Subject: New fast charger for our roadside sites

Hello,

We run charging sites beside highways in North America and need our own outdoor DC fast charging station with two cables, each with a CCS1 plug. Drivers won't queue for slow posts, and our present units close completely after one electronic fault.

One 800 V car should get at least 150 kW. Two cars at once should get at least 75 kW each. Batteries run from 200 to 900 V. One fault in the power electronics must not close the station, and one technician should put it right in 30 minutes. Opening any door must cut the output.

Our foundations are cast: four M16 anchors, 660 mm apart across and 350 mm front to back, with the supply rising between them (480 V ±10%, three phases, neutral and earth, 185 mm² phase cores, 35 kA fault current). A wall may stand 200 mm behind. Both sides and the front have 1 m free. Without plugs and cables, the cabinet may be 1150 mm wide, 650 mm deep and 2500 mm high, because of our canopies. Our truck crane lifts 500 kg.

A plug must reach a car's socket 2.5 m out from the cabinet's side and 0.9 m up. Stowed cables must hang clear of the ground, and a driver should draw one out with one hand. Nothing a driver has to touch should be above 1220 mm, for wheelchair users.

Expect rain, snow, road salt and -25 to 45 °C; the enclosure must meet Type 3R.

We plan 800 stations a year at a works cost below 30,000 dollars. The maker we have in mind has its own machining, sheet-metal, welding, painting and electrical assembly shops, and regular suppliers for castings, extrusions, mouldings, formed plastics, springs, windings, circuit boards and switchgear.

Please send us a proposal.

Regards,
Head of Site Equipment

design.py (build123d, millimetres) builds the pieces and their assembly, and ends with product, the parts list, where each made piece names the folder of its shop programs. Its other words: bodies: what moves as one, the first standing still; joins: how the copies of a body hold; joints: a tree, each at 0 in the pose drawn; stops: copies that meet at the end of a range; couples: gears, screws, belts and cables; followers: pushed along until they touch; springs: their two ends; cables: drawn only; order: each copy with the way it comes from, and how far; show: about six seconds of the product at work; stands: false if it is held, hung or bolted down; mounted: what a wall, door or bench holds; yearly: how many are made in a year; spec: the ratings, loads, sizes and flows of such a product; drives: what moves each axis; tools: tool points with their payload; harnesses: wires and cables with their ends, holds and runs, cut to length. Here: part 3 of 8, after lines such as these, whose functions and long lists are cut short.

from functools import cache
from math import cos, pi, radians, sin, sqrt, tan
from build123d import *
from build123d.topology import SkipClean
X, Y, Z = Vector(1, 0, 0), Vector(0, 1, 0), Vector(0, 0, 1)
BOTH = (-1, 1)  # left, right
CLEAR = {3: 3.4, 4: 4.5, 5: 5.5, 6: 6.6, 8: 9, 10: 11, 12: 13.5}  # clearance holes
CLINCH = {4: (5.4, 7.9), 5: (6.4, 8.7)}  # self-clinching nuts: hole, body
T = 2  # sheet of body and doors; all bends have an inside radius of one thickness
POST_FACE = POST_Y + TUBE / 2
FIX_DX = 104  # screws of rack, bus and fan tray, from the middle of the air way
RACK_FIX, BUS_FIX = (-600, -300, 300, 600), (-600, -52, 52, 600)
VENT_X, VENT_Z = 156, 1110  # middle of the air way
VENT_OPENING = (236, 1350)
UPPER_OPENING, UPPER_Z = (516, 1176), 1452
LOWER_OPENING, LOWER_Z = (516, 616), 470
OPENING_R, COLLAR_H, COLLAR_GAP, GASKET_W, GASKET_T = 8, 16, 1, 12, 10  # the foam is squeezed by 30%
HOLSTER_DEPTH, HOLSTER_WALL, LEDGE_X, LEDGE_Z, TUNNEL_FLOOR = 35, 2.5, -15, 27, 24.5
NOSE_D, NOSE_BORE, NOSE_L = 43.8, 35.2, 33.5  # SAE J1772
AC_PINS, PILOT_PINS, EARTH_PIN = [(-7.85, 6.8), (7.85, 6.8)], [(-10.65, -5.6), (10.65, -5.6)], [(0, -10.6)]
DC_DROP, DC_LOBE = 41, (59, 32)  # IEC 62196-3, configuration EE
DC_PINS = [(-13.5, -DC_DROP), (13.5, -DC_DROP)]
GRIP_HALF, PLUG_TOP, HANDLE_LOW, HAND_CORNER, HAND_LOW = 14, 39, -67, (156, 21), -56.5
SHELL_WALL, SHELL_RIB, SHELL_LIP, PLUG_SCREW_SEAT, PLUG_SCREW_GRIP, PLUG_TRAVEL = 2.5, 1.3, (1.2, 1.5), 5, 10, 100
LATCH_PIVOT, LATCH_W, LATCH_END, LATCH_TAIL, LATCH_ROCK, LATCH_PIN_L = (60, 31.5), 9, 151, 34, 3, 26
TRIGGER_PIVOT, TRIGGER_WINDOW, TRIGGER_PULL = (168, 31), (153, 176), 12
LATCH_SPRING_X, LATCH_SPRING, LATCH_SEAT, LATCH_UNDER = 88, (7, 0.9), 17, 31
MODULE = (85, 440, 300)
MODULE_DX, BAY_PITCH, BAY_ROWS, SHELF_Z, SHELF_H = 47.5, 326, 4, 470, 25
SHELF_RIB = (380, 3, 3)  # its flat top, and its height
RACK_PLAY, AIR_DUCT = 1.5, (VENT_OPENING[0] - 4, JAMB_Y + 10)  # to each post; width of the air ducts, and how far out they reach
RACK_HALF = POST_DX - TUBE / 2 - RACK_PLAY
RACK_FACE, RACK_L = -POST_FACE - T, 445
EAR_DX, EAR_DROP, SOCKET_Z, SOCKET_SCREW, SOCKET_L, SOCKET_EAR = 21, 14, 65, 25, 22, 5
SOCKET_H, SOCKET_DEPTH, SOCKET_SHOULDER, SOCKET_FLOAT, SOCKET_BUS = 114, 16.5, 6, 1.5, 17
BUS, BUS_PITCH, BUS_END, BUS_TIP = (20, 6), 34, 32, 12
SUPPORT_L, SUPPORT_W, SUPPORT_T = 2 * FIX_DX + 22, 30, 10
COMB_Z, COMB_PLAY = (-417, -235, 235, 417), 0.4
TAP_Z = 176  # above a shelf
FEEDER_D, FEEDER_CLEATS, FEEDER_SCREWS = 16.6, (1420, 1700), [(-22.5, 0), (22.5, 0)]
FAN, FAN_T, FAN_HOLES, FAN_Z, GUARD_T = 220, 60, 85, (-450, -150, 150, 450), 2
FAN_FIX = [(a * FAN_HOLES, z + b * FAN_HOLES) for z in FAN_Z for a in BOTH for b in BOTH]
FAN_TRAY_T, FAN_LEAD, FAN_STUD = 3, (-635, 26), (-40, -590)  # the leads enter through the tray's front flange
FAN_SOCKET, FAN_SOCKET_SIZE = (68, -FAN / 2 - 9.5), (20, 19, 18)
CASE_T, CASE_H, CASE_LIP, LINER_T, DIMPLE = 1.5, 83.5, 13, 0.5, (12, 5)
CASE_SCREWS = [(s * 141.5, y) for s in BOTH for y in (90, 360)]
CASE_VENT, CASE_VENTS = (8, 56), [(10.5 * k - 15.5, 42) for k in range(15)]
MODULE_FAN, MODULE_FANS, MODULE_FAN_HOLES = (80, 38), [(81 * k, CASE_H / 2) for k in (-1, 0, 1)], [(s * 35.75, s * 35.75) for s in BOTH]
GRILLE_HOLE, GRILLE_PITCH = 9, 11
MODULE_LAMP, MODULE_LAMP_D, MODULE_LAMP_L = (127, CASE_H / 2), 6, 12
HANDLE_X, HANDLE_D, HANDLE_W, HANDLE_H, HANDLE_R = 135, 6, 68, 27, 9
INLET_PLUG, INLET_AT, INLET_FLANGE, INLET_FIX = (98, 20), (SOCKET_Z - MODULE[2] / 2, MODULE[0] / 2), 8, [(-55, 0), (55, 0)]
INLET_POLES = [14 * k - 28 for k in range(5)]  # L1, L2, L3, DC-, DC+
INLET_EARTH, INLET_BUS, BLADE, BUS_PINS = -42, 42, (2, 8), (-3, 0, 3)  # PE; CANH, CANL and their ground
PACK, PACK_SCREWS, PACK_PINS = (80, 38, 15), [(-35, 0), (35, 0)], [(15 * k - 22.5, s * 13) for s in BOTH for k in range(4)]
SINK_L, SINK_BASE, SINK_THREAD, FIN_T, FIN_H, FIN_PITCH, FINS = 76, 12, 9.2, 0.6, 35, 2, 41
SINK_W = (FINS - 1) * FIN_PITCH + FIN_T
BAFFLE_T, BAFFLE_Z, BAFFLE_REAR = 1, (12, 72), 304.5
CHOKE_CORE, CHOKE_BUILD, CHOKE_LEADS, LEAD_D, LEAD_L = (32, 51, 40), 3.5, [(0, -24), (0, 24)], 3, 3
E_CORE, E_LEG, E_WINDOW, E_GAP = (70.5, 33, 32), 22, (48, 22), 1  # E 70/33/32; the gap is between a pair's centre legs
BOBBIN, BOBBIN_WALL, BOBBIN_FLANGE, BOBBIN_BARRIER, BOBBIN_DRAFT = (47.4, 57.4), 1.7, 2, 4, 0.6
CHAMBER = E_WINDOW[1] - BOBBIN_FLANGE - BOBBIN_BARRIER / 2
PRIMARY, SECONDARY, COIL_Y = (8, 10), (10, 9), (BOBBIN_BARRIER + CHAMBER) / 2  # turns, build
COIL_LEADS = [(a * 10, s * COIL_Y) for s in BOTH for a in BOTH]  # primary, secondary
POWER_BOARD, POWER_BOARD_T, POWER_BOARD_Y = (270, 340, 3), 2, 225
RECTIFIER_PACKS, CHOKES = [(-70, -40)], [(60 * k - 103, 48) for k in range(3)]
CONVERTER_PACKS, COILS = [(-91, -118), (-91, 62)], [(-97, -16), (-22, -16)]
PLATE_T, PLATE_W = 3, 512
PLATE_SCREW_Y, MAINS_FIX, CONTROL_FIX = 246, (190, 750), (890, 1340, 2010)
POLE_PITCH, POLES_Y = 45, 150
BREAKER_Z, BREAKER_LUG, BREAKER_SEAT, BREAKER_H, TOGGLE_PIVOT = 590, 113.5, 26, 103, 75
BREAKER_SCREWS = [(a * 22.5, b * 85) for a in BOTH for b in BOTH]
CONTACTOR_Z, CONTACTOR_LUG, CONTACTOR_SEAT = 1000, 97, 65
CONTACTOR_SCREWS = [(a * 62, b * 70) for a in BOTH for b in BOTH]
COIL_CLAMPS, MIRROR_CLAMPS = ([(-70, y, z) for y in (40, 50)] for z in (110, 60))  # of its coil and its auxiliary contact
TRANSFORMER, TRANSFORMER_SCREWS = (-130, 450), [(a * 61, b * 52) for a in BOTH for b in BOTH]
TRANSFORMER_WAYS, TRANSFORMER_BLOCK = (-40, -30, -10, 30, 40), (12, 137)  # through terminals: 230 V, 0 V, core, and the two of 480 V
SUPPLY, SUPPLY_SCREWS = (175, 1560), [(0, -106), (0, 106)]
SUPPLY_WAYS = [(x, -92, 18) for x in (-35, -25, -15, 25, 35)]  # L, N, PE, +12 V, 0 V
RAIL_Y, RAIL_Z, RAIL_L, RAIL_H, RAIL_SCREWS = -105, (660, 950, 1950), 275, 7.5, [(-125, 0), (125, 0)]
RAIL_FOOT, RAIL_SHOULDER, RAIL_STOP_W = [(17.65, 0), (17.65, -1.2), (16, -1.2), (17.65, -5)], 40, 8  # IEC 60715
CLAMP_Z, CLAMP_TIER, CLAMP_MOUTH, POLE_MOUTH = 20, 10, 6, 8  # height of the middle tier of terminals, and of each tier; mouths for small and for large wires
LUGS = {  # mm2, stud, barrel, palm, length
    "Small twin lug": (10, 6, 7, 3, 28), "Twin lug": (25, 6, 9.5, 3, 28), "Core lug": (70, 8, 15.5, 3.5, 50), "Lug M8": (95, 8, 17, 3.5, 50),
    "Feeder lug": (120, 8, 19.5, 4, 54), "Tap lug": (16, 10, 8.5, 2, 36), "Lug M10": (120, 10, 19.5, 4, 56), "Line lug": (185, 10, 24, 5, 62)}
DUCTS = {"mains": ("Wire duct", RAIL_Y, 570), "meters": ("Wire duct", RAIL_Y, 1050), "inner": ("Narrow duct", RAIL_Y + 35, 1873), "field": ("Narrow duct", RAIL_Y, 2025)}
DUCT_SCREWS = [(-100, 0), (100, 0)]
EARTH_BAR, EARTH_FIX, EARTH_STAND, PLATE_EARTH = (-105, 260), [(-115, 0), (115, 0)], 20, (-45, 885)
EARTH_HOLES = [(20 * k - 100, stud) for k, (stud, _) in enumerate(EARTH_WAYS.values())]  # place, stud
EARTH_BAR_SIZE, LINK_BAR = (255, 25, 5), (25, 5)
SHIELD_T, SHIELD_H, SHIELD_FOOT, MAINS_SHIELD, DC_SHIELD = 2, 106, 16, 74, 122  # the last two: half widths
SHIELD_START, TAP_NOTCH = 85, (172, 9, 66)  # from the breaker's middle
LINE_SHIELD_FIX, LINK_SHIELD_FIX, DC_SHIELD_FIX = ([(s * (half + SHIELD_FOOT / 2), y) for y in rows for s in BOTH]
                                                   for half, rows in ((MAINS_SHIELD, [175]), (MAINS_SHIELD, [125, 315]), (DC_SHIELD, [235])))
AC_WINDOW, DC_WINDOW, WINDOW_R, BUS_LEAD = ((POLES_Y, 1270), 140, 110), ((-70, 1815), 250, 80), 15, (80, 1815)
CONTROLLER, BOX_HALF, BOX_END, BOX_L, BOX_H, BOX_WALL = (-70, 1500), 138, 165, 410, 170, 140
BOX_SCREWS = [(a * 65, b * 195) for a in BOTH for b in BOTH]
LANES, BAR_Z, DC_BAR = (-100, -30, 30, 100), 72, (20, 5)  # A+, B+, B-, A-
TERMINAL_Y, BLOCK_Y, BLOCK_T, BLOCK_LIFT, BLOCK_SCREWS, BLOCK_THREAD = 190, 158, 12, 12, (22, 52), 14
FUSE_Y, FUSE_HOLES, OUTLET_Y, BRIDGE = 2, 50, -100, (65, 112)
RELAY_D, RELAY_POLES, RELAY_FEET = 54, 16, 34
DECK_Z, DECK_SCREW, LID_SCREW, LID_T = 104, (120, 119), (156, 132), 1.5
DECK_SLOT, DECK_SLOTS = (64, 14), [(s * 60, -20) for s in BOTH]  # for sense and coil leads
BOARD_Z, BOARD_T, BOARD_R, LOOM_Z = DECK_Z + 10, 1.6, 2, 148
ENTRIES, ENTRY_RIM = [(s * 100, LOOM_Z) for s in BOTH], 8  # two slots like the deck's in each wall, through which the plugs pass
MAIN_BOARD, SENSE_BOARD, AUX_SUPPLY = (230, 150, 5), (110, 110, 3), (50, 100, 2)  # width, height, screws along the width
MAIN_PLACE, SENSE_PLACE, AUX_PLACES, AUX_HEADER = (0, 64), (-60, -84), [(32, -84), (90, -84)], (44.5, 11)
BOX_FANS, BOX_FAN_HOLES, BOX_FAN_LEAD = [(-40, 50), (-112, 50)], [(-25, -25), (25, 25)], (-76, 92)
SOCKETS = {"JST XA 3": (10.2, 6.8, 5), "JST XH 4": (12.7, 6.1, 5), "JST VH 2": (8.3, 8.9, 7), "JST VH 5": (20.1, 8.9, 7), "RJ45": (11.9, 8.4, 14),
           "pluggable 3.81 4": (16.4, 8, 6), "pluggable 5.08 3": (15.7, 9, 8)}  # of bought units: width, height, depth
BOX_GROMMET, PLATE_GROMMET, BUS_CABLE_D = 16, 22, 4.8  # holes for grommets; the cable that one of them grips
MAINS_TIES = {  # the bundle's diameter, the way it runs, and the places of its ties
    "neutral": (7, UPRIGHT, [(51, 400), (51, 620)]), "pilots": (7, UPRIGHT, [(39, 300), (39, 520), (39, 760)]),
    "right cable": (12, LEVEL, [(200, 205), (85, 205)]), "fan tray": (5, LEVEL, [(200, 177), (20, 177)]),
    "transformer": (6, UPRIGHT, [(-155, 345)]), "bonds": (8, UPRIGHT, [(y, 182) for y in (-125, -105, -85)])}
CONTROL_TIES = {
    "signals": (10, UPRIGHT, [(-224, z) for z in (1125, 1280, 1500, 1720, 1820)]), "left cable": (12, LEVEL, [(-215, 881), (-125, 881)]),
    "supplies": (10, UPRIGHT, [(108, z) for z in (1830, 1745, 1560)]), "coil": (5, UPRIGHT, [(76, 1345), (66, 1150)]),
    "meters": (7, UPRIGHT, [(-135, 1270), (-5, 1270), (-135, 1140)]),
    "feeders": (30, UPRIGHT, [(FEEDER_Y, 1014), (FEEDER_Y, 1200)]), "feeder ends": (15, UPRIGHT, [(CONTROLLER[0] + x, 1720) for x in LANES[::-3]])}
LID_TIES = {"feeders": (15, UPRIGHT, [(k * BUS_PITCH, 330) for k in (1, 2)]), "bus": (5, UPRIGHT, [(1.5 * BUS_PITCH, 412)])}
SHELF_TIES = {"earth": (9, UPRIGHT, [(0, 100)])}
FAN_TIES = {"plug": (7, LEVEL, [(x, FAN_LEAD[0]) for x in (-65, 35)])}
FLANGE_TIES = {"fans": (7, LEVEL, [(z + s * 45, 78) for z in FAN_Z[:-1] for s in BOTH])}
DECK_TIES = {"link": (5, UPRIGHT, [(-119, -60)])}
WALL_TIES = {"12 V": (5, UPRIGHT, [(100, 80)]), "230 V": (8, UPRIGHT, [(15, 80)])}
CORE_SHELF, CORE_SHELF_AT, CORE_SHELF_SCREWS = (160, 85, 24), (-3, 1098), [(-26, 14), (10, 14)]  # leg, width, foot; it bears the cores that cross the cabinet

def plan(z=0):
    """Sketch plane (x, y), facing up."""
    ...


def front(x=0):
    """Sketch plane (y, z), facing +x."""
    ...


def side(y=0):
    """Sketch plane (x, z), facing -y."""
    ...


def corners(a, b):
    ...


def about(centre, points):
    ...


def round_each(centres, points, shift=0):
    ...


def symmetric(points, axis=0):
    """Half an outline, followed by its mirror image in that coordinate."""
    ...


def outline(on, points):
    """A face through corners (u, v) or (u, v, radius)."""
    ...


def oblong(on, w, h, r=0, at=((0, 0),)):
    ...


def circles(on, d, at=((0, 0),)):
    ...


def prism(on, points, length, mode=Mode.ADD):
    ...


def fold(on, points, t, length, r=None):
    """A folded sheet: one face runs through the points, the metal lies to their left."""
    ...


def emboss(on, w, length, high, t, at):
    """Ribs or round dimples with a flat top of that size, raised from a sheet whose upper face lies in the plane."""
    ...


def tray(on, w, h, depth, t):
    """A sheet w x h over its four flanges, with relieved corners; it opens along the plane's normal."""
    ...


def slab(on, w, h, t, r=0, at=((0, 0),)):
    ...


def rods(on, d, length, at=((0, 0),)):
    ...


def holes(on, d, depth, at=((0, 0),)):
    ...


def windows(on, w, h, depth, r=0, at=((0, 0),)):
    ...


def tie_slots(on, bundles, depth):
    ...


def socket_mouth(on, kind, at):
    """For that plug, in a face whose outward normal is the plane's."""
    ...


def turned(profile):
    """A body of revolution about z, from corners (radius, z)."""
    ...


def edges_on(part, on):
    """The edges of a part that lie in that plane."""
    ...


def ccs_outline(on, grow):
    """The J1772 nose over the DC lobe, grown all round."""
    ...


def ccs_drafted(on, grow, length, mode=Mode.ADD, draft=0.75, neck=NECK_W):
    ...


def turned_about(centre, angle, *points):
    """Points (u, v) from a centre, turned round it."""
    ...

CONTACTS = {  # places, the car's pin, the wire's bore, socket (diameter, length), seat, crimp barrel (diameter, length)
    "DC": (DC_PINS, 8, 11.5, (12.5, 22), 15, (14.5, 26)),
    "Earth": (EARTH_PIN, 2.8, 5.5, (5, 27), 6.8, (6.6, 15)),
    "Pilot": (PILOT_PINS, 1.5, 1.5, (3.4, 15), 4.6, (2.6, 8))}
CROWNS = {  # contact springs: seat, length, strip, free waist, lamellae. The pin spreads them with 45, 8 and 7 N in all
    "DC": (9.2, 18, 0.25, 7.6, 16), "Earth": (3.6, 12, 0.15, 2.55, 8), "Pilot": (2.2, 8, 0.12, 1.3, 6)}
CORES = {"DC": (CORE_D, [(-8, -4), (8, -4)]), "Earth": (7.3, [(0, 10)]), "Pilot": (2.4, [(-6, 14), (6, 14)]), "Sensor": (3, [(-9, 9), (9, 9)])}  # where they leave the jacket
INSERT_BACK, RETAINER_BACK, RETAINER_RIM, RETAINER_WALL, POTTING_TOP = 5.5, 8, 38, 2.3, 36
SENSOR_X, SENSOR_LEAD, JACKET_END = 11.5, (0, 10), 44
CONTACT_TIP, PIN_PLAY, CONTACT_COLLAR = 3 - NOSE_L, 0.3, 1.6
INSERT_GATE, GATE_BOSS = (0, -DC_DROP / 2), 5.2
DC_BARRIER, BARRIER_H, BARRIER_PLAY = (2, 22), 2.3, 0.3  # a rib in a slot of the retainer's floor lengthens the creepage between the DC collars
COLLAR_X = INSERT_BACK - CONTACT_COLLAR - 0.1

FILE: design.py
def insert_tongues(play):
    """The rib between the DC contacts, and the boss on which the sprue is cut level with it."""
    on, (w, length) = front(INSERT_BACK), (size + play for size in DC_BARRIER)
    return oblong(on, w, length, w / 2, [(0, -DC_DROP)]) + circles(on, GATE_BOSS + play, [INSERT_GATE])


def make_plug_insert():
    back, length = front(SHELL_WALL), NOSE_L + SHELL_WALL
    ahead = Plane(back.origin, -Y, -X)
    with BuildPart() as part:
        ccs_drafted(ahead, 0.1, length, draft=0.5)
        extrude(ccs_outline(back, 1.5), INSERT_BACK - SHELL_WALL)
        extrude(insert_tongues(0), BARRIER_H, taper=1.5)
        for room in (circles(ahead, NOSE_BORE - 0.3), oblong(ahead, DC_LOBE[0] - 6, DC_LOBE[1] - 6, 14, [(0, -DC_DROP)])):
            extrude(room, length, taper=-0.5, mode=Mode.SUBTRACT)
        extrude(oblong(ahead, 11, 4.4, 2.2, [(0, -22.8)]), length, taper=-0.5, mode=Mode.SUBTRACT)  # cores out the neck
        for at, d in ((AC_PINS, 10.4), (PILOT_PINS, 7.2), (EARTH_PIN, 9.5), (DC_PINS, 19.4)):
            extrude(circles(ahead, d, at), length - 1, taper=0.5)
        extrude(circles(ahead, 5.5, AC_PINS), length, taper=-0.5, mode=Mode.SUBTRACT)  # the AC ways stay empty
        for at, pin, _, socket, seat, _ in CONTACTS.values():
            holes(front(CONTACT_TIP), pin + 0.6, -3, at)
            extrude(circles(front(CONTACT_TIP), socket[0] + 0.4, at), socket[1], taper=-0.75, mode=Mode.SUBTRACT)
            extrude(circles(front(CONTACT_TIP + socket[1]), seat - 0.06, at), 30, taper=-0.6, mode=Mode.SUBTRACT)
            extrude(circles(front(COLLAR_X), seat + CONTACT_COLLAR + 0.3, at), 2, taper=-2, mode=Mode.SUBTRACT)
    return part.part


def retainer_room(top):
    with BuildPart() as part:
        ccs_drafted(front(RETAINER_BACK), -RETAINER_WALL, top - RETAINER_BACK, draft=-0.75)
        fillet(edges_on(part, front(RETAINER_BACK)), 1)
    return part.part


def make_contact_retainer():
    """A cup round the crimps; its floor lies on the collars of the contacts."""
    with BuildPart() as part:
        ccs_drafted(front(INSERT_BACK), 1.5, RETAINER_BACK - INSERT_BACK, draft=1.5)
        ccs_drafted(front(RETAINER_BACK), 0, RETAINER_RIM - RETAINER_BACK)
        add(retainer_room(RETAINER_RIM), mode=Mode.SUBTRACT)
        for at, *_, crimp in CONTACTS.values():
            holes(front(), crimp[0] + 0.3, RETAINER_BACK, at)
        extrude(insert_tongues(BARRIER_PLAY), RETAINER_BACK - INSERT_BACK, taper=-1.5, mode=Mode.SUBTRACT)
    return part.part

def make_plug_potting():
    """Seals crimps, sensors and the ends of the cores into the retainer."""
    sensor = make_contact_sensor()
    with BuildPart() as part:
        add(retainer_room(POTTING_TOP))
        with Locations(front(SENSOR_X)), Locations(*DC_PINS):
            add(sensor, mode=Mode.SUBTRACT)
        for at, *_, crimp in CONTACTS.values():
            holes(front(), crimp[0] + 0.1, POTTING_TOP, at)
        holes(front(SENSOR_X), CORES["Sensor"][0], POTTING_TOP, round_each(DC_PINS, [SENSOR_LEAD]))
    return part.part


def contact_profile(kind):
    """From the mouth over socket, press seat and collar to the end of the crimp barrel: (radius, z)."""
    (socket, start), seat, (crimp, long) = CONTACTS[kind][3:]
    r, rim, end = seat / 2 + 0.02, (seat + CONTACT_COLLAR) / 2, COLLAR_X - CONTACT_TIP
    back = end + CONTACT_COLLAR
    return [(socket / 2, 0), (socket / 2, start), (r - 0.2, start), (r, start + 0.7), (r, end), (rim, end), (rim, back), (crimp / 2, back), (crimp / 2, back + long)]


def contact_depths(kind):
    """Of the pin's bore, the spring's seat, and the wire's bore."""
    socket, _, crimp = CONTACTS[kind][3:]
    return socket[1] - 1, CROWNS[kind][1] + 0.5, crimp[1] - 3


def make_contact(kind):
    """A socket with a seat for its crown spring, and a crimp barrel; z = 0 at its mouth."""
    (_, pin, bore, *_), profile, (pin_depth, seat_depth, wire_depth) = CONTACTS[kind], contact_profile(kind), contact_depths(kind)
    length, point_slope, way, seat = profile[-1][1], tan(radians(31)) / 2, pin + PIN_PLAY, CROWNS[kind][0]
    with BuildPart() as part:
        turned([(0, pin_depth + way * point_slope), (way / 2, pin_depth), (way / 2, seat_depth + (seat - way) * point_slope), (seat / 2, seat_depth),
                (seat / 2, 0.2), (seat / 2 + 0.2, 0), *profile, (bore / 2, length), (bore / 2, length - wire_depth), (0, length - wire_depth - bore * point_slope)])
    return part.part


def rocker(profile, pockets, pivot):
    """A lever of the latch's width, cored out from both sides."""
    extrude(outline(side(), profile), LATCH_W / 2, taper=1)
    for pocket in pockets:
        extrude(outline(side(-LATCH_W / 2), [(*p, 0.6) for p in pocket]), 3, dir=Y, taper=1, mode=Mode.SUBTRACT)
    extrude(circles(side(), 4.2, [pivot]), LATCH_W / 2, taper=-1, mode=Mode.SUBTRACT)
    mirror(about=Plane.XZ)


def make_plug_latch():
    """A rocker in the plug's ridge: the trigger presses its tail down, and the hook lifts off the ledge."""
    x, catch, under = LATCH_PIVOT[0], LEDGE_X - 0.3, LEDGE_Z + 0.3
    profile = [(-25, 28), (-19, TUNNEL_FLOOR + 0.3), (catch, TUNNEL_FLOOR + 0.3), (catch, under), (x + 5, under), (x + 20, LATCH_UNDER), (LATCH_END, LATCH_UNDER),
               (LATCH_END, LATCH_TAIL), (LATCH_END - 8, LATCH_TAIL), (LATCH_END - 9, PLUG_TOP), (22, PLUG_TOP, 10), (3, 31), (-22, 30.3)]
    low, high, top = under + 1.7, LATCH_UNDER + 1.7, PLUG_TOP - 1.7
    pockets = [[(-21, 27.4), (-17, 26.2), (-17, 28.8), (-21, 28.8)], [(5, low), (x - 4, low), (x - 4, top), (23, top), (5, low + 1.3)],
               [(x + 4, low), (x + 20, high), (LATCH_END - 9.5, high), (LATCH_END - 10.5, top), (x + 4, top)], [(x - 2.4, top - 2), (x + 2.4, top - 2), (x + 2.4, top), (x - 2.4, top)]]
    with BuildPart() as part:
        rocker(profile, pockets, LATCH_PIVOT)
        extrude(circles(plan(LATCH_UNDER + 1), 4.8, [(LATCH_SPRING_X, 0)]), -3, taper=8)  # centres the spring
    return part.part


def make_plug_trigger():
    """A bell crank: the finger pulls its blade, or the thumb presses its pad, and its nose bears on the latch's tail."""
    (x, z), (fore, rear), nose, top = TRIGGER_PIVOT, TRIGGER_WINDOW, LATCH_END - 3.5, PLUG_TOP + 1.5
    back = turned_about(TRIGGER_PIVOT, -TRIGGER_PULL, (rear - x - 0.05, -28), (rear - x - 0.05, -4))
    profile = [(fore + 0.05, LATCH_TAIL + 1.5, 1), (fore + 0.05, 17, 6), (160, 11, 10), (160, 0, 1.5), (*back[0], 1.5), back[1], (rear - 1, top, 3),
               (nose - 3, top, 1.5), (nose - 3, LATCH_TAIL + 2), (nose, LATCH_TAIL), (nose + 2, LATCH_TAIL + 1.5)]
    pockets = [[(fore + 1.8, z - 5.5), (fore + 1.8, 18), (162, 12), (162, 3), (168.3, 5.5), (172.8, z - 5.5)],
               [(fore + 1.8, z - 3.9), (x - 3.9, z - 3.9), (x - 3.9, z + 3.9), (x + 3.7, z + 3.9), (x + 3.7, z - 3.9), (rear - 2.6, z - 3.9),
                (rear - 2.6, top - 1.8), (nose - 1.2, top - 1.8), (nose - 1.2, top - 3.4), (fore + 1.8, top - 3.4)]]
    with BuildPart() as part:
        rocker(profile, pockets, TRIGGER_PIVOT)
    return part.part


# Rack, rear bus and fan tray: none of it is shown

RACK_H, INTAKE_L = BAY_ROWS * BAY_PITCH + SHELF_H + 1, AIR_DUCT[1] + RACK_FACE


def make_intake_plate():
    """Floor or roof of the intake duct."""
    with BuildPart() as part:
        slab(plan(), AIR_DUCT[0], INTAKE_L + T, T, at=[(0, (T - INTAKE_L) / 2)])
    return part.part


def make_rack_side():
    """Its front reaches into the left door's collar, so that the fans draw their air through the modules."""
    wall = AIR_DUCT[0] / 2 - T
    with BuildPart() as part:
        fold(plan(-RACK_H / 2), [(RACK_HALF - T, RACK_L), (RACK_HALF - T, 0), (wall, 0), (wall, -INTAKE_L)], T, RACK_H)
        holes(side(), CLEAR[5], -T, [(FIX_DX, z) for z in RACK_FIX])
    return part.part


EAR_NUTS = [(a * MODULE_DX + b * EAR_DX, -EAR_DROP) for a, b in corners(1, 1)]


def make_rack_shelf(sockets=True):
    """Carries two modules on edge, with a rib between them and their sockets on its upstand; the lid has neither."""
    half, (long, wide, high) = RACK_HALF - T, SHELF_RIB
    with BuildPart() as part:
        fold(side(RACK_L - 2.5 * T), symmetric([(half, -SHELF_H), (half, 0)]), T, RACK_L - 5 * T)
        rear = [(RACK_L - T, 2 * SOCKET_Z), (RACK_L - T, 0)] if sockets else [(RACK_L - 2.5 * T, 0)]
        fold(front(2.5 * T - half), [*rear, (0, 0), (0, -SHELF_H)], T, 2 * half - 5 * T)
        holes(side(), CLINCH[5][0], -T, EAR_NUTS)
        if sockets:
            windows(side(RACK_L), INLET_PLUG[1] + 6, INLET_PLUG[0] + 6, T, 2, [(s * MODULE_DX, SOCKET_Z) for s in BOTH])
            holes(side(RACK_L), 4, T, [(a * MODULE_DX + b * SOCKET_SCREW, SOCKET_Z) for a in BOTH for b in BOTH])
            tie_slots(side(RACK_L), SHELF_TIES, T)
            emboss(plan(), wide, long, high, T, [(0, RACK_L / 2)])
        else:
            tie_slots(plan(), LID_TIES, -T)
    return part.part


EARS = [(EAR_DX, -EAR_DROP), (-EAR_DX, BAY_PITCH - EAR_DROP)]


def make_bay_blank():
    w, _, h = MODULE
    with BuildPart() as part:
        slab(side(), w, h, T, 2, [(0, h / 2)])
        slab(side(), 30, 30, T, 3, [(EAR_DX, -8), (-EAR_DX, h + 6)])
        holes(side(), CLEAR[5], T, EARS)
    return part.part


BUS_X = [(k - 2) * BUS_PITCH for k in range(5)]  # L1, L2, L3, DC-, DC+


def make_bus_support():
    with BuildPart() as part:
        slab(side(), SUPPORT_L, SUPPORT_W, SUPPORT_T)
        holes(side(), CLEAR[5], SUPPORT_T, [(s * FIX_DX, 0) for s in BOTH])
        holes(side(), 5, SUPPORT_T, [(x, 0) for x in BUS_X])
    return part.part


COMB_L = len(BUS_X) * BUS_PITCH + BUS_PITCH - BUS[0]


def make_bus_comb():
    """Keeps the bars apart in a short circuit: spans of 183 bend them by 222 MPa at 74 kA peak, and by 37 at the 30 kA that the breaker lets through."""
    with BuildPart() as part:
        slab(plan(), COMB_L, SUPPORT_W, SUPPORT_T + BUS[1])
        windows(plan(SUPPORT_T), BUS[0] + COMB_PLAY, SUPPORT_W, BUS[1], at=[(x, 0) for x in BUS_X])
        holes(plan(), CLEAR[5], SUPPORT_T)
    return part.part


def bus_holes(rows):
    """Heights of the fixing holes, of the feeder hole at each end, and of the taps for the sockets."""
    fixes = BUS_FIX[:rows]
    return fixes, (fixes[0] - BUS_END, fixes[-1] + BUS_END), [SHELF_Z - VENT_Z + row * BAY_PITCH + TAP_Z for row in range(rows)]


def make_bus_bar(rows, combs=()):
    """An upright bar behind that many rows of bays."""
    fixes, ends, taps = bus_holes(rows)
    with BuildPart() as part:
        slab(side(), BUS[0], ends[1] - ends[0] + 2 * BUS_TIP, -BUS[1], at=[(0, sum(ends) / 2)])
        for d, heights in ((CLEAR[5], fixes), (CLEAR[8], ends), (6, taps), (5, combs)):
            if heights:
                holes(side(), d, -BUS[1], [(0, z) for z in heights])
    return part.part


def make_fan_tray():
    """Its flanges reach into the right door's collar, so that spent air can't return."""
    t = FAN_TRAY_T
    with BuildPart() as part:
        tray(plan(), AIR_DUCT[0], VENT_OPENING[1] - 4, AIR_DUCT[1] - POST_FACE, t)
        holes(plan(), FAN - 12, t, [(0, z) for z in FAN_Z])
        holes(plan(), 5, t, FAN_FIX)
        holes(plan(), CLEAR[5], t, [(s * FIX_DX, z) for s in BOTH for z in RACK_FIX])
        holes(front(-AIR_DUCT[0] / 2), PLATE_GROMMET, t, [FAN_LEAD])
        tie_slots(plan(), FAN_TIES, t)
        tie_slots(front(AIR_DUCT[0] / 2), FLANGE_TIES, -t)
    return part.part


# Mounting plates

POLES = [POLES_Y + k * POLE_PITCH for k in (-1, 0, 1)]
MAINS_TAPS = {"breaker": about((POLES_Y, BREAKER_Z), BREAKER_SCREWS), "transformer": about(TRANSFORMER, TRANSFORMER_SCREWS),
              "rail": about((RAIL_Y, RAIL_Z[0]), RAIL_SCREWS), "duct": about(DUCTS["mains"][1:], DUCT_SCREWS),
              "earth": about(EARTH_BAR, EARTH_FIX), "shield": about((POLES_Y, BREAKER_Z), [(x, -y) for x, y in LINE_SHIELD_FIX] + LINK_SHIELD_FIX[:2])}
CONTROL_TAPS = {"contactor": about((POLES_Y, CONTACTOR_Z), CONTACTOR_SCREWS), "controller": about(CONTROLLER, BOX_SCREWS), "shelf": about(CORE_SHELF_AT, CORE_SHELF_SCREWS),
                "rail": [p for z in RAIL_Z[1:] for p in about((RAIL_Y, z), RAIL_SCREWS)], "duct": round_each([at for _, *at in DUCTS.values()][1:], DUCT_SCREWS),
                "supply": about(SUPPLY, SUPPLY_SCREWS), "cleats": round_each([(POLES_Y, z) for z in FEEDER_CLEATS], FEEDER_SCREWS),
                "shield": about((POLES_Y, BREAKER_Z), LINK_SHIELD_FIX[2:]) + about(CONTROLLER, [(x, s * y) for x, y in DC_SHIELD_FIX for s in BOTH])}


def mounting_plate(z, height, fixes, taps, ties):
    slab(plan(), PLATE_W, height - 4, -PLATE_T, OPENING_R, [(0, z)])
    holes(plan(), CLEAR[6], -PLATE_T, [(s * PLATE_SCREW_Y, z) for s in BOTH for z in fixes])
    holes(plan(), 5, -PLATE_T, sum(taps.values(), []))
    tie_slots(plan(), ties, -PLATE_T)


def make_mains_plate():
    with BuildPart() as part:
        mounting_plate(LOWER_Z, LOWER_OPENING[1], MAINS_FIX, MAINS_TAPS, MAINS_TIES)
    return part.part


def make_control_plate():
    with BuildPart() as part:
        mounting_plate(UPPER_Z, UPPER_OPENING[1], CONTROL_FIX, CONTROL_TAPS, CONTROL_TIES)
        holes(plan(), 6, -PLATE_T, [PLATE_EARTH])
        holes(plan(), PLATE_GROMMET, -PLATE_T, [BUS_LEAD])
        for at, w, h in (AC_WINDOW, DC_WINDOW):
            windows(plan(), w, h, -PLATE_T, WINDOW_R, [at])
    return part.part


def make_mains_link():
    low, top = BREAKER_Z + BREAKER_LUG, CONTACTOR_Z - CONTACTOR_LUG
    crank, rise = (low + top) / 2, CONTACTOR_SEAT - BREAKER_SEAT
    w, t = LINK_BAR
    with BuildPart() as part:
        fold(front(-w / 2), [(low - w / 2, BREAKER_SEAT), (crank - rise / 2, BREAKER_SEAT), (crank + rise / 2, CONTACTOR_SEAT), (top + w / 2, CONTACTOR_SEAT)], t, w)
        holes(plan(), CLEAR[10], 80, [(0, low), (0, top)])
    return part.part


def make_earth_bar():
    with BuildPart() as part:
        slab(plan(), *EARTH_BAR_SIZE)
        holes(plan(), CLEAR[5], EARTH_BAR_SIZE[2], EARTH_FIX)
        for x, stud in EARTH_HOLES:
            holes(plan(), 6 if stud == 6 else CLEAR[stud], EARTH_BAR_SIZE[2], [(x, 0)])
    return part.part


def shield(half, start, end):
    """A clear tunnel along y, with its feet on the mounting plate."""
    fold(side(end), symmetric([(half + SHIELD_FOOT, SHIELD_T), (half, SHIELD_T), (half, SHIELD_H)]), SHIELD_T, end - start)


def shut_shield(half, start, end, gap, slot, cables):
    """Its end wall stands more than a finger's 80 beyond the lugs, with a slot for each cable (x, z)."""
    t = SHIELD_T
    shield(half, start, end - 2.5 * t)
    fold(front(2.5 * t - half), [(end, gap), (end, SHIELD_H), (start, SHIELD_H)], t, 2 * half - 5 * t)
    for x, z in cables:
        windows(side(end), slot, 2 * z + slot, t, slot / 2, [(x, 0)])


def make_line_shield():
    """Encloses the incoming lugs, all that stays live with the breaker off; y points down from the breaker's middle."""
    _, _, barrel, _, length = LUGS["Line lug"]
    with BuildPart() as part:
        shut_shield(MAINS_SHIELD, SHIELD_START, BREAKER_LUG + length + 84.5, 2, barrel + 1, [(y - POLES_Y, BREAKER_SEAT + barrel / 2) for y in POLES])
        holes(plan(), CLEAR[5], SHIELD_T, LINE_SHIELD_FIX)
    return part.part


def make_mains_shield():
    """Encloses the links from the breaker to the contactor; its walls run on beside the contactor."""
    end, (y, wide, high) = CONTACTOR_Z - BREAKER_Z, TAP_NOTCH
    with BuildPart() as part:
        shield(MAINS_SHIELD, SHIELD_START, end)
        windows(plan(SHIELD_H), 115, 168, -SHIELD_T, 2, [(0, end)])
        windows(plan(SHIELD_H), 2 * MAINS_SHIELD, 123, -3 * SHIELD_T, at=[(0, end)])
        windows(front(), wide, 2 * high, -MAINS_SHIELD - SHIELD_FOOT, wide / 2, [(y, 0)])  # for the branch wires
        holes(plan(), CLEAR[5], SHIELD_T, LINK_SHIELD_FIX)
    return part.part


def make_dc_shield():
    """Encloses the bar ends and lugs at one end of the controller; small leads pass under its end wall."""
    (_, _, barrel, _, length), foot = LUGS["Lug M8"], DC_SHIELD_FIX[0][1]
    with BuildPart() as part:
        shut_shield(DC_SHIELD, BOX_END + 3, TERMINAL_Y + length + 84, 15, barrel + 2, [(x, BAR_Z + DC_BAR[1] + barrel / 2) for x in LANES])
        windows(plan(), 2 * (DC_SHIELD + SHIELD_FOOT), 80, 3 * SHIELD_T, at=[(0, foot + s * 62) for s in BOTH])
        holes(plan(), CLEAR[5], SHIELD_T, DC_SHIELD_FIX)
    return part.part


# Power controller

RELAYS = [(x, OUTLET_Y, 90) for x in LANES] + [(s * BRIDGE[0], BRIDGE[1], 0) for s in BOTH]  # x, y, turn


def relay_points(reach):
    return [(x + s * reach * cos(radians(turn)), y + s * reach * sin(radians(turn))) for x, y, turn in RELAYS for s in BOTH]


def board_holes(w, h, screws):
    return [((k / (screws - 1) - 0.5) * (w - 10), s * (h / 2 - 5)) for k in range(screws) for s in BOTH]


BOARDS = [(MAIN_PLACE, MAIN_BOARD), (SENSE_PLACE, SENSE_BOARD), *[(at, AUX_SUPPLY) for at in AUX_PLACES]]
BOARD_POSTS = [p for at, size in BOARDS for p in about(at, board_holes(*size))]
BLOCK_FIX = [(s * BLOCK_Y, z) for s in BOTH for z in BLOCK_SCREWS]
DECK_FIX, LID_FIX = ([(s * y, z) for s in BOTH] for y, z in (DECK_SCREW, LID_SCREW))
BOX_FAN_FIX = round_each(BOX_FANS, BOX_FAN_HOLES)


def make_controller_tray():
    with BuildPart() as part:
        fold(side(BOX_END), symmetric([(-BOX_HALF, BOX_WALL), (-BOX_HALF, 0)]), T, 2 * BOX_END)
        slab(plan(), 2 * BOX_HALF - 5 * T, BOX_L, T, 4)
        for s in BOTH:
            slab(front(s * BOX_HALF), *(size + 2 * ENTRY_RIM for size in DECK_SLOT), -s * T, 5, ENTRIES)
        windows(front(-BOX_HALF), *DECK_SLOT, 2 * BOX_HALF, DECK_SLOT[1] / 2, ENTRIES)
        tie_slots(front(BOX_HALF), WALL_TIES, -T)
        holes(plan(), CLEAR[5], T, BOX_SCREWS)
        holes(plan(), 4, T, relay_points(RELAY_FEET))
        holes(front(-BOX_HALF), CLEAR[4], 2 * BOX_HALF, BLOCK_FIX + DECK_FIX)
        holes(front(-BOX_HALF), CLINCH[4][0], 2 * BOX_HALF, LID_FIX)
        holes(front(BOX_HALF), 54, -T, BOX_FANS)
        holes(front(BOX_HALF), BOX_GROMMET, -T, [BOX_FAN_LEAD])
        holes(front(BOX_HALF), CLINCH[4][0], -T, BOX_FAN_FIX)
    return part.part


def make_controller_deck():
    with BuildPart() as part:
        fold(side(148), symmetric([(T - BOX_HALF, DECK_Z + 23), (T - BOX_HALF, DECK_Z)]), T, 296)
        holes(front(-BOX_HALF), CLINCH[4][0], 2 * BOX_HALF, DECK_FIX)
        holes(plan(DECK_Z), 4.2, T, BOARD_POSTS)
        windows(plan(DECK_Z), *DECK_SLOT, T, DECK_SLOT[1] / 2, DECK_SLOTS)
        tie_slots(plan(DECK_Z), DECK_TIES, T)
    return part.part


def make_controller_cover():
    t = LID_T
    half, end = BOX_HALF + t, BOX_END + t + 0.5
    with BuildPart() as part:
        fold(side(end - 2.5 * t), symmetric([(half, LID_SCREW[1] - 8), (half, BOX_H)]), t, 2 * end - 5 * t)
        fold(front(2.5 * t - half), symmetric([(end, BAR_Z + 16), (end, BOX_H)]), t, 2 * half - 5 * t)
        holes(front(-half), CLEAR[4], 2 * half, LID_FIX)
        windows(front(-half), DECK_SLOT[0] + 8, DECK_SLOT[1] + 48, 2 * half, 6, about((0, -20), ENTRIES))  # it goes on over the plugged looms
        windows(plan(BOX_H), 8, 22, -t, 4, [(k * 20, s * y) for k in range(-5, 6) for s in BOTH for y in (100, 132)])
    return part.part


def make_terminal_support():
    """Spans the tray from wall to wall; cooling air enters under it."""
    with BuildPart() as part:
        slab(plan(BLOCK_LIFT), 2 * (BOX_HALF - T), BLOCK_T, BAR_Z - BLOCK_LIFT)
        holes(plan(BAR_Z), 5, -BLOCK_THREAD, [(x, 0) for x in LANES])
        for s in BOTH:
            holes(front(s * (BOX_HALF - T)), 4, -s * BLOCK_THREAD, [(0, z) for z in BLOCK_SCREWS])
    return part.part


def dc_bar(first, last, support=None):
    """A flat bar along y between two M8 joints."""
    slab(plan(), DC_BAR[0], abs(last - first) + DC_BAR[0], DC_BAR[1], at=[(0, (first + last) / 2)])
    holes(plan(), CLEAR[8], DC_BAR[1], [(0, first), (0, last)])
    if support:
        holes(plan(), CLEAR[5], DC_BAR[1], [(0, support)])


def make_input_bar():
    reach = LANES[3] - BRIDGE[0] - RELAY_POLES
    with BuildPart() as part:
        dc_bar(FUSE_Y + FUSE_HOLES, TERMINAL_Y, BLOCK_Y)
        slab(plan(), DC_BAR[0], DC_BAR[0], DC_BAR[1], at=[(reach, BRIDGE[1])])  # to the bridging contactor
        holes(plan(), CLEAR[8], DC_BAR[1], [(reach, BRIDGE[1])])
    return part.part


def make_middle_bar():
    with BuildPart() as part:
        dc_bar(FUSE_Y - FUSE_HOLES, OUTLET_Y + RELAY_POLES)
    return part.part


def make_output_bar():
    with BuildPart() as part:
        dc_bar(OUTLET_Y - RELAY_POLES, -TERMINAL_Y, -BLOCK_Y)
    return part.part


def make_board(w, h, screws, t=BOARD_T):
    with BuildPart() as part:
        slab(plan(), w, h, t, BOARD_R)
        holes(plan(), 3.2, t, board_holes(w, h, screws))
    return part.part


# Power module: a Vienna rectifier on the tray makes 800 V, a resonant converter under the cover the isolated output

DIMPLE_ROOM = DIMPLE[0] + 2 * DIMPLE[1] + 2
POWER_FIX = about((0, POWER_BOARD_Y), board_holes(*POWER_BOARD))


def board_dimples(packs):
    """They carry a board: tapped at its edges, and open for the screws of the heat sinks."""
    (d, high), sinks = DIMPLE, round_each(packs, PACK_SCREWS, POWER_BOARD_Y)
    emboss(plan(CASE_T), d, d, high, CASE_T, POWER_FIX + sinks)
    holes(plan(high), 3, CASE_T, POWER_FIX)
    holes(plan(high), CLEAR[4], CASE_T, sinks)


def make_module_tray():
    (_, length, w), t, top = MODULE, CASE_T, CASE_H - CASE_T
    with BuildPart() as part:
        fold(side(length - 2.5 * t), symmetric([(CASE_LIP - w / 2, top), (-w / 2, top), (-w / 2, 0)]), t, length - 2.5 * t)
        fold(front(2.5 * t - w / 2), [(0, 0), (length, 0), (length, top)], t, w - 5 * t)
        windows(side(length), *CASE_VENT, t, CASE_VENT[0] / 2, CASE_VENTS)
        windows(side(length), INLET_PLUG[0] + 0.6, INLET_PLUG[1] + 0.6, t, at=[INLET_AT])
        holes(side(length), CLEAR[4], t, about(INLET_AT, INLET_FIX))
        board_dimples(RECTIFIER_PACKS)
        holes(plan(top), 3, -t, CASE_SCREWS)
        windows(plan(top), DIMPLE_ROOM, DIMPLE_ROOM, -t, at=POWER_FIX)  # for the cover's dimples
    return part.part


def make_module_cover():
    _, length, w = MODULE
    with BuildPart() as part:
        slab(plan(), w - 2, length, CASE_T, at=[(0, length / 2)])
        board_dimples(CONVERTER_PACKS)
        holes(plan(), CLEAR[3], CASE_T, CASE_SCREWS)
    return part.part


IN_BAY = Plane((MODULE[0] / 2, 0, MODULE[2] / 2), Z, -X).location


def make_module_front():
    """A bay blank with a honeycomb grille for each fan."""
    cells = [(GRILLE_PITCH * (a + b / 2), GRILLE_PITCH * b * sqrt(3) / 2) for a in range(-3, 4) for b in range(-3, 4) if abs(a + b) < 4]
    blank = IN_BAY.inverse() * make_bay_blank()
    with BuildPart() as part:
        add(blank)
        with BuildSketch(side()):
            with Locations(*MODULE_FANS), Locations(*cells):
                RegularPolygon(GRILLE_HOLE / 2, 6, major_radius=False, rotation=30)
        extrude(amount=T, mode=Mode.SUBTRACT)
        holes(side(), CLEAR[4], T, round_each(MODULE_FANS, MODULE_FAN_HOLES))
        holes(side(), MODULE_LAMP_D, T, [MODULE_LAMP])
    return part.part


def make_module_handle():
    with BuildPart() as part:
        with BuildLine(Plane.XZ) as bow:
            FilletPolyline(*symmetric([(HANDLE_W / 2, 0), (HANDLE_W / 2, HANDLE_H)]), radius=HANDLE_R)
        sweep(circles(plan(), HANDLE_D, [(HANDLE_W / 2, 0)]), bow.wire())
    return part.part


def make_air_baffle():
    """Two walls across the case: the first leaves the air only the fins of the rectifier's and the bridge's sinks, the second those of the diodes'."""
    (low, top), t, half, board = BAFFLE_Z, BAFFLE_T, MODULE[2] / 2 - CASE_T, CASE_T + DIMPLE[1] + POWER_BOARD_T
    (x, y), bridge, root = RECTIFIER_PACKS[0], -CONVERTER_PACKS[0][0], board + PACK[2] + SINK_BASE
    fore = POWER_BOARD_Y + y - SINK_L / 2 - 0.5
    with BuildPart() as part:
        fold(plan(low), [(half - 1, fore), (t - half, fore), (t - half, BAFFLE_REAR), (bridge - SINK_W / 2 - 1, BAFFLE_REAR)], t, top - low, 2 * t)
        windows(side(fore), SINK_W, 2 * FIN_H, t, 2, [(x, root + FIN_H), (bridge, CASE_H - root - FIN_H)])
    return part.part


def make_module_liner(packs):
    """Insulates the solder side of a board from the case; only that board's dimples pass through it."""
    with BuildPart() as part:
        slab(plan(), *POWER_BOARD[:2], LINER_T, at=[(0, POWER_BOARD_Y)])
        holes(plan(), DIMPLE_ROOM, LINER_T, POWER_FIX + round_each(packs, PACK_SCREWS, POWER_BOARD_Y))
    return part.part


def make_power_board(packs, leads):
    with BuildPart() as part:
        add(make_board(*POWER_BOARD, POWER_BOARD_T))
        holes(plan(), 4.3, POWER_BOARD_T, round_each(packs, PACK_SCREWS))
        holes(plan(), LEAD_D + 0.3, POWER_BOARD_T, round_each(packs, PACK_PINS) + leads)
    return part.part

def make_rectifier_board():
    return make_power_board(RECTIFIER_PACKS, round_each(CHOKES, CHOKE_LEADS))


def make_converter_board():
    return make_power_board(CONVERTER_PACKS, round_each(COILS, COIL_LEADS))


def make_heat_sink():
    """0.22 m2 of fins at 6 m/s shed 8 W a K: the packs lose 380, 150 and 300 W; windings, cores and fans give their 420 W straight to the air."""
    with BuildPart() as part:
        slab(plan(), SINK_W, SINK_L, SINK_BASE)
        slab(plan(SINK_BASE), FIN_T, SINK_L, FIN_H, at=[((k - (FINS - 1) / 2) * FIN_PITCH, 0) for k in range(FINS)])
        holes(plan(), 4, SINK_THREAD, PACK_SCREWS)
    return part.part


def choke_section(inside, outside, r):
    """The section of the core, grown by these builds: (radius, z) from the board."""
    bore, d, h = CHOKE_CORE
    return [(x, CHOKE_BUILD + h / 2 + z, r) for x, z in symmetric([(bore / 2 - inside, h / 2 + outside), (d / 2 + outside, h / 2 + outside)], axis=1)]


def make_choke_core():
    with BuildPart() as part:
        turned([corner[:2] for corner in choke_section(0, 0, 0)])
    return part.part


def make_choke_winding():
    """30 turns of wire 2.1 on each half of the ring, in parallel: 200 uH at 38 A. They heap up in the core's eye."""
    with BuildPart() as part:
        turned(choke_section(1.5 * CHOKE_BUILD, CHOKE_BUILD, 3))
        add(make_choke_core(), mode=Mode.SUBTRACT)
        windows(plan(2 * CHOKE_BUILD), LEAD_D, 2 * CHOKE_CORE[1], CHOKE_CORE[2])  # between the halves
        rods(plan(), LEAD_D, -LEAD_L, CHOKE_LEADS)
    return part.part


def make_ferrite_core():
    (w, length, t), (span, depth) = E_CORE, E_WINDOW
    with BuildPart() as part:
        prism(plan(-t / 2), symmetric([(E_LEG / 2, E_GAP / 2), (E_LEG / 2, depth), (span / 2, depth), (span / 2, 0), (w / 2, 0), (w / 2, length)]), t)
    return part.part


BOBBIN_TUBE = E_LEG + 2 * BOBBIN_WALL, E_CORE[2] + 2 * BOBBIN_WALL


def make_bobbin():
    """The two chambers keep the windings apart; their leakage is the resonant circuit's inductance."""
    half, (w, h) = E_WINDOW[1], BOBBIN_TUBE
    with BuildPart() as part:
        extrude(oblong(side(), *BOBBIN, 3), half, taper=BOBBIN_DRAFT)
        extrude(oblong(plan(), 60, CHAMBER, at=[(0, -COIL_Y)]), 30, both=True, taper=-BOBBIN_DRAFT, mode=Mode.SUBTRACT)
        prism(side(), symmetric([(w / 2 - 0.2, -h / 2, 1.5), (w / 2, 0), (w / 2 - 0.2, h / 2, 1.5)]), half)
        extrude(oblong(side(), E_LEG + 0.2, E_CORE[2] + 0.2), half, taper=-BOBBIN_DRAFT, mode=Mode.SUBTRACT)
        mirror(about=Plane.XZ)
    return part.part


def make_transformer_coil(build):
    """Profiled litz wire in three layers of polyimide tape, which is reinforced insulation by itself.
    Two primaries in series take the link's 800 V; with 8 turns to 10, each secondary gives 500 V at resonance.
    """
    (w, h), width = BOBBIN_TUBE, CHAMBER - 0.2
    on = side(width / 2 - COIL_Y)
    with BuildPart() as part:
        slab(on, w + 2 * build, h + 2 * build, width, build + 1.5)
        rods(plan(), LEAD_D, -BOBBIN[1] / 2 - LEAD_L, COIL_LEADS[:2])
        windows(on, w, h, width, 1.5)
    return part.part


# Bought units, to their catalogue sizes

def make_power_pack():
    """Semiconductors in a moulded case: its pins stand in the board, its base plate faces the heat sink."""
    with BuildPart() as part:
        slab(plan(), *PACK, 4)
        holes(plan(), CLEAR[4], PACK[2], PACK_SCREWS)
        slab(plan(), 2, 2, -LEAD_L, at=PACK_PINS)
    return part.part


INLET_WAYS = [(x, 0) for x in (INLET_EARTH, *INLET_POLES, INLET_BUS)]


def make_module_plug():
    """z = 0 on the inside of the tray's rear wall. The earth blade leads by 3, and is one with the metal flange that is screwed to the case."""
    w, h = INLET_PLUG
    with BuildPart() as part:
        slab(plan(), w, h, CASE_T + 20)
        chamfer(part.faces().sort_by(Axis.Z)[-1].edges(), 2)
        slab(plan(), 2 * INLET_FIX[1][0] + 10, h + 12, -INLET_FLANGE)
        windows(plan(6), 9, 12, 20, at=INLET_WAYS)
        slab(plan(6), *BLADE, 15, at=INLET_WAYS[:1])
        slab(plan(6), *BLADE, 12, at=INLET_WAYS[1:-1])
        rods(plan(6), 1, 9, [(INLET_BUS, y) for y in BUS_PINS])
        holes(plan(), 4, -INLET_FLANGE, INLET_FIX)
    return part.part


def make_module_lamp():
    """The panel lies between its bezel and its barb."""
    r, barb = MODULE_LAMP_D / 2 - 0.05, MODULE_LAMP_D / 2 + 0.15
    with BuildPart() as part:
        turned([(0, -MODULE_LAMP_L), (r - 0.4, -MODULE_LAMP_L), (barb, -T - 0.1), (r, -T - 0.1), (r, 0), (r + 1, 0), (r + 1, 2.5, 2), (0, 2.5)])
    return part.part


def make_module_socket():
    """It floats on two shoulder screws, and the plug's chamfer centres it."""
    ways = [(0, x) for x, _ in INLET_WAYS]
    with BuildPart() as part:
        slab(plan(), 32, SOCKET_H, SOCKET_L, 2)
        slab(plan(), 2 * SOCKET_SCREW + 18, 20, SOCKET_EAR, 2)
        windows(plan(), INLET_PLUG[1] + 0.4, INLET_PLUG[0] + 0.4, SOCKET_DEPTH)
        slab(plan(2), 11, 8, SOCKET_DEPTH - 2, at=ways)
        windows(plan(), BLADE[1] + 0.4, BLADE[0], SOCKET_DEPTH, at=ways[:-1])
        holes(plan(), 1, SOCKET_DEPTH, [(x, INLET_BUS) for x in BUS_PINS])
        holes(plan(), SOCKET_SHOULDER + 2 * SOCKET_FLOAT, SOCKET_EAR, [(s * SOCKET_SCREW, 0) for s in BOTH])
        for turn in (0, 180):
            socket_mouth(Plane(Rot(0, 0, turn) * side(-SOCKET_H / 2).location), "JST XA 3", [(0, SOCKET_BUS)])  # the bus loops through
    return part.part


def make_fan_frame():
    with BuildPart() as part:
        slab(plan(), FAN, FAN, FAN_T, 30)
        holes(plan(), FAN - 12, FAN_T)
        for w, h in ((FAN - 6, 8), (8, FAN - 6)):
            slab(plan(FAN_T), w, h, -5)
        rods(plan(FAN_T), 90, -8)
        rods(plan(FAN_T), 60, -44)  # stator
        holes(plan(), CLEAR[5], FAN_T, corners(FAN_HOLES, FAN_HOLES))
        slab(plan(), *FAN_SOCKET_SIZE, at=[FAN_SOCKET])
        socket_mouth(plan(FAN_SOCKET_SIZE[2]), "pluggable 5.08 3", [FAN_SOCKET])
    return part.part


def make_fan_rotor():
    with BuildPart() as blade:
        loft([oblong(Plane((r, 0, 27), (0, cos(radians(pitch)), -sin(radians(pitch))), X), chord, 2) for r, chord, pitch in ((40, 44, 50), (95, 70, 30))], ruled=True)
    with BuildPart() as part:
        rods(plan(6), 90, 44)
        with PolarLocations(0, 5):
            add(blade.part)
        holes(plan(FAN_T), 60.2, -44)
    return part.part


def make_fan_guard():
    with BuildPart() as part:
        with BuildSketch():
            for r in range(105, 20, -10):
                Circle(r)
                Circle(r - 2, mode=Mode.SUBTRACT)
            for turn in (45, 135):
                Rectangle(2 * sqrt(2) * FAN_HOLES, 3, rotation=turn)
            with Locations(*corners(FAN_HOLES, FAN_HOLES)):
                Circle(5.5)
                Circle(CLEAR[5] / 2, mode=Mode.SUBTRACT)
        extrude(amount=GUARD_T)
    return part.part


def make_small_fan(size, depth, fixings, hole):
    with BuildPart() as part:
        slab(plan(), size, size, depth, 4)
        holes(plan(), size - 4, depth)
        rods(plan(), 0.42 * size, depth)
        with Locations((0, 0, depth / 2)), PolarLocations(0.33 * size, 7):
            Box(0.29 * size, 1.5, 0.8 * depth, rotation=(30, 0, 0))
        holes(plan(), hole, depth, fixings)
    return part.part


def pole_points(reach):
    return [(k * POLE_PITCH, s * reach) for s in BOTH for k in (-1, 0, 1)]


def make_breaker():
    with BuildPart() as part:
        slab(plan(), 140, 255, BREAKER_H, 3)
        windows(plan(BREAKER_SEAT), 33, 32, BREAKER_H, at=pole_points(BREAKER_LUG))
        holes(plan(BREAKER_SEAT), 10, -20, pole_points(BREAKER_LUG))
        holes(plan(), CLEAR[5], 10, BREAKER_SCREWS)
        holes(plan(10), 11, BREAKER_H, BREAKER_SCREWS)
        windows(plan(TOGGLE_PIVOT - 12), 24.4, 48, 50)
        rods(Plane((-13, 0, TOGGLE_PIVOT), Y, X), 8, 26)
    return part.part


def make_breaker_toggle():
    with BuildPart() as part:
        rods(front(-12), 20, 24)
        slab(plan(), 24, 13, 72, 3)
        holes(front(-12), 8.1, 24)
    return part.part


def make_ac_contactor():
    with BuildPart() as part:
        slab(plan(), 140, 165, 10, 3)
        slab(plan(), 108, 165, 45)
        slab(plan(45), 140, 120, 105, 3)
        slab(plan(45), 112, 165, 85, 3)
        slab(plan(150), 90, 90, 30, 5)
        slab(plan(CONTACTOR_SEAT), 22, 36, -14, at=pole_points(CONTACTOR_LUG - 3))
        holes(plan(CONTACTOR_SEAT), 10, -14, pole_points(CONTACTOR_LUG))
        holes(plan(), CLEAR[5], 10, CONTACTOR_SCREWS)
        windows(front(-70), CLAMP_MOUTH, CLAMP_MOUTH, 8, at=[p[1:] for p in COIL_CLAMPS + MIRROR_CLAMPS])
    return part.part


def make_transformer():
    with BuildPart() as part:  # EI 150 core
        slab(plan(), 150, 124, 3, 3)
        slab(plan(3), 150, 52, 125)
        slab(plan(30), 96, 104, 71, 14)
        slab(plan(128), 90, 24, 18)
        holes(plan(), CLEAR[5], 3, TRANSFORMER_SCREWS)
        for s in BOTH:
            windows(side(s * TRANSFORMER_BLOCK[0]), CLAMP_MOUTH, CLAMP_MOUTH, s * 8, at=[(x, TRANSFORMER_BLOCK[1]) for x in TRANSFORMER_WAYS])
    return part.part


def make_power_supply():
    with BuildPart() as part:
        slab(plan(), 98, 199, 38)
        slab(plan(), 30, 224, 2, 3)
        holes(plan(), CLEAR[5], 2, SUPPLY_SCREWS)
        windows(plan(18), 90, 28, 20, at=[(0, -99)])  # terminals
        rods(plan(18), 7, 3, [p[:2] for p in SUPPLY_WAYS])
        windows(plan(38), 34, 5, -1, at=[(s * 22, k * 12) for s in BOTH for k in range(-5, 8)])
    return part.part


def make_aux_supply():
    with BuildPart() as part:
        add(make_board(*AUX_SUPPLY))
        slab(plan(BOARD_T), 46, 78, 26, 2)
        for s, kind in zip(BOTH, ("JST VH 5", "JST VH 2")):  # mains, 12 V
            slab(plan(), SOCKETS[kind][0] + 2, 10.5, AUX_HEADER[1], at=[(0, s * AUX_HEADER[0])])
            socket_mouth(plan(AUX_HEADER[1]), kind, [(0, s * AUX_HEADER[0])])
    return part.part


def make_din_rail():
    """Hat rail 35 x 7.5 of IEC 60715."""
    with BuildPart() as part:
        fold(front(-RAIL_L / 2), symmetric([(-17.5, RAIL_H - 1), (-13.5, RAIL_H - 1), (-13.5, 0)]), 1, RAIL_L, 0.5)
        windows(plan(), 15, 5.3, 1, 2.65, [(k * 25, 0) for k in range(-5, 6)])
    return part.part


def rail_case(width, height, ways):
    """A modular case with its DIN foot and screw terminals; z = 0 on the rail's lips."""
    poles = [(k + 0.5) * width / ways - width / 2 for k in range(ways)]
    mouth = POLE_MOUTH if width / ways > 2 * POLE_MOUTH else CLAMP_MOUTH
    prism(front(-width / 2), symmetric([*RAIL_FOOT, (45, -5), (45, RAIL_SHOULDER), (22.5, RAIL_SHOULDER), (22.5, height)]), width)
    for s in BOTH:
        windows(side(s * 45), mouth, mouth, s * 8, at=[(x, CLAMP_Z) for x in poles])
    holes(plan(RAIL_SHOULDER), 5.5, -6, [(x, s * 39) for x in poles for s in BOTH])
    windows(plan(RAIL_SHOULDER - 6), 4.5, 0.9, -1.2, at=[(x, s * 39) for x in poles for s in BOTH])
    return poles


def pole_seams(poles, z):
    windows(plan(z), 0.6, 90, 50, at=[((a + b) / 2, 0) for a, b in zip(poles, poles[1:])])
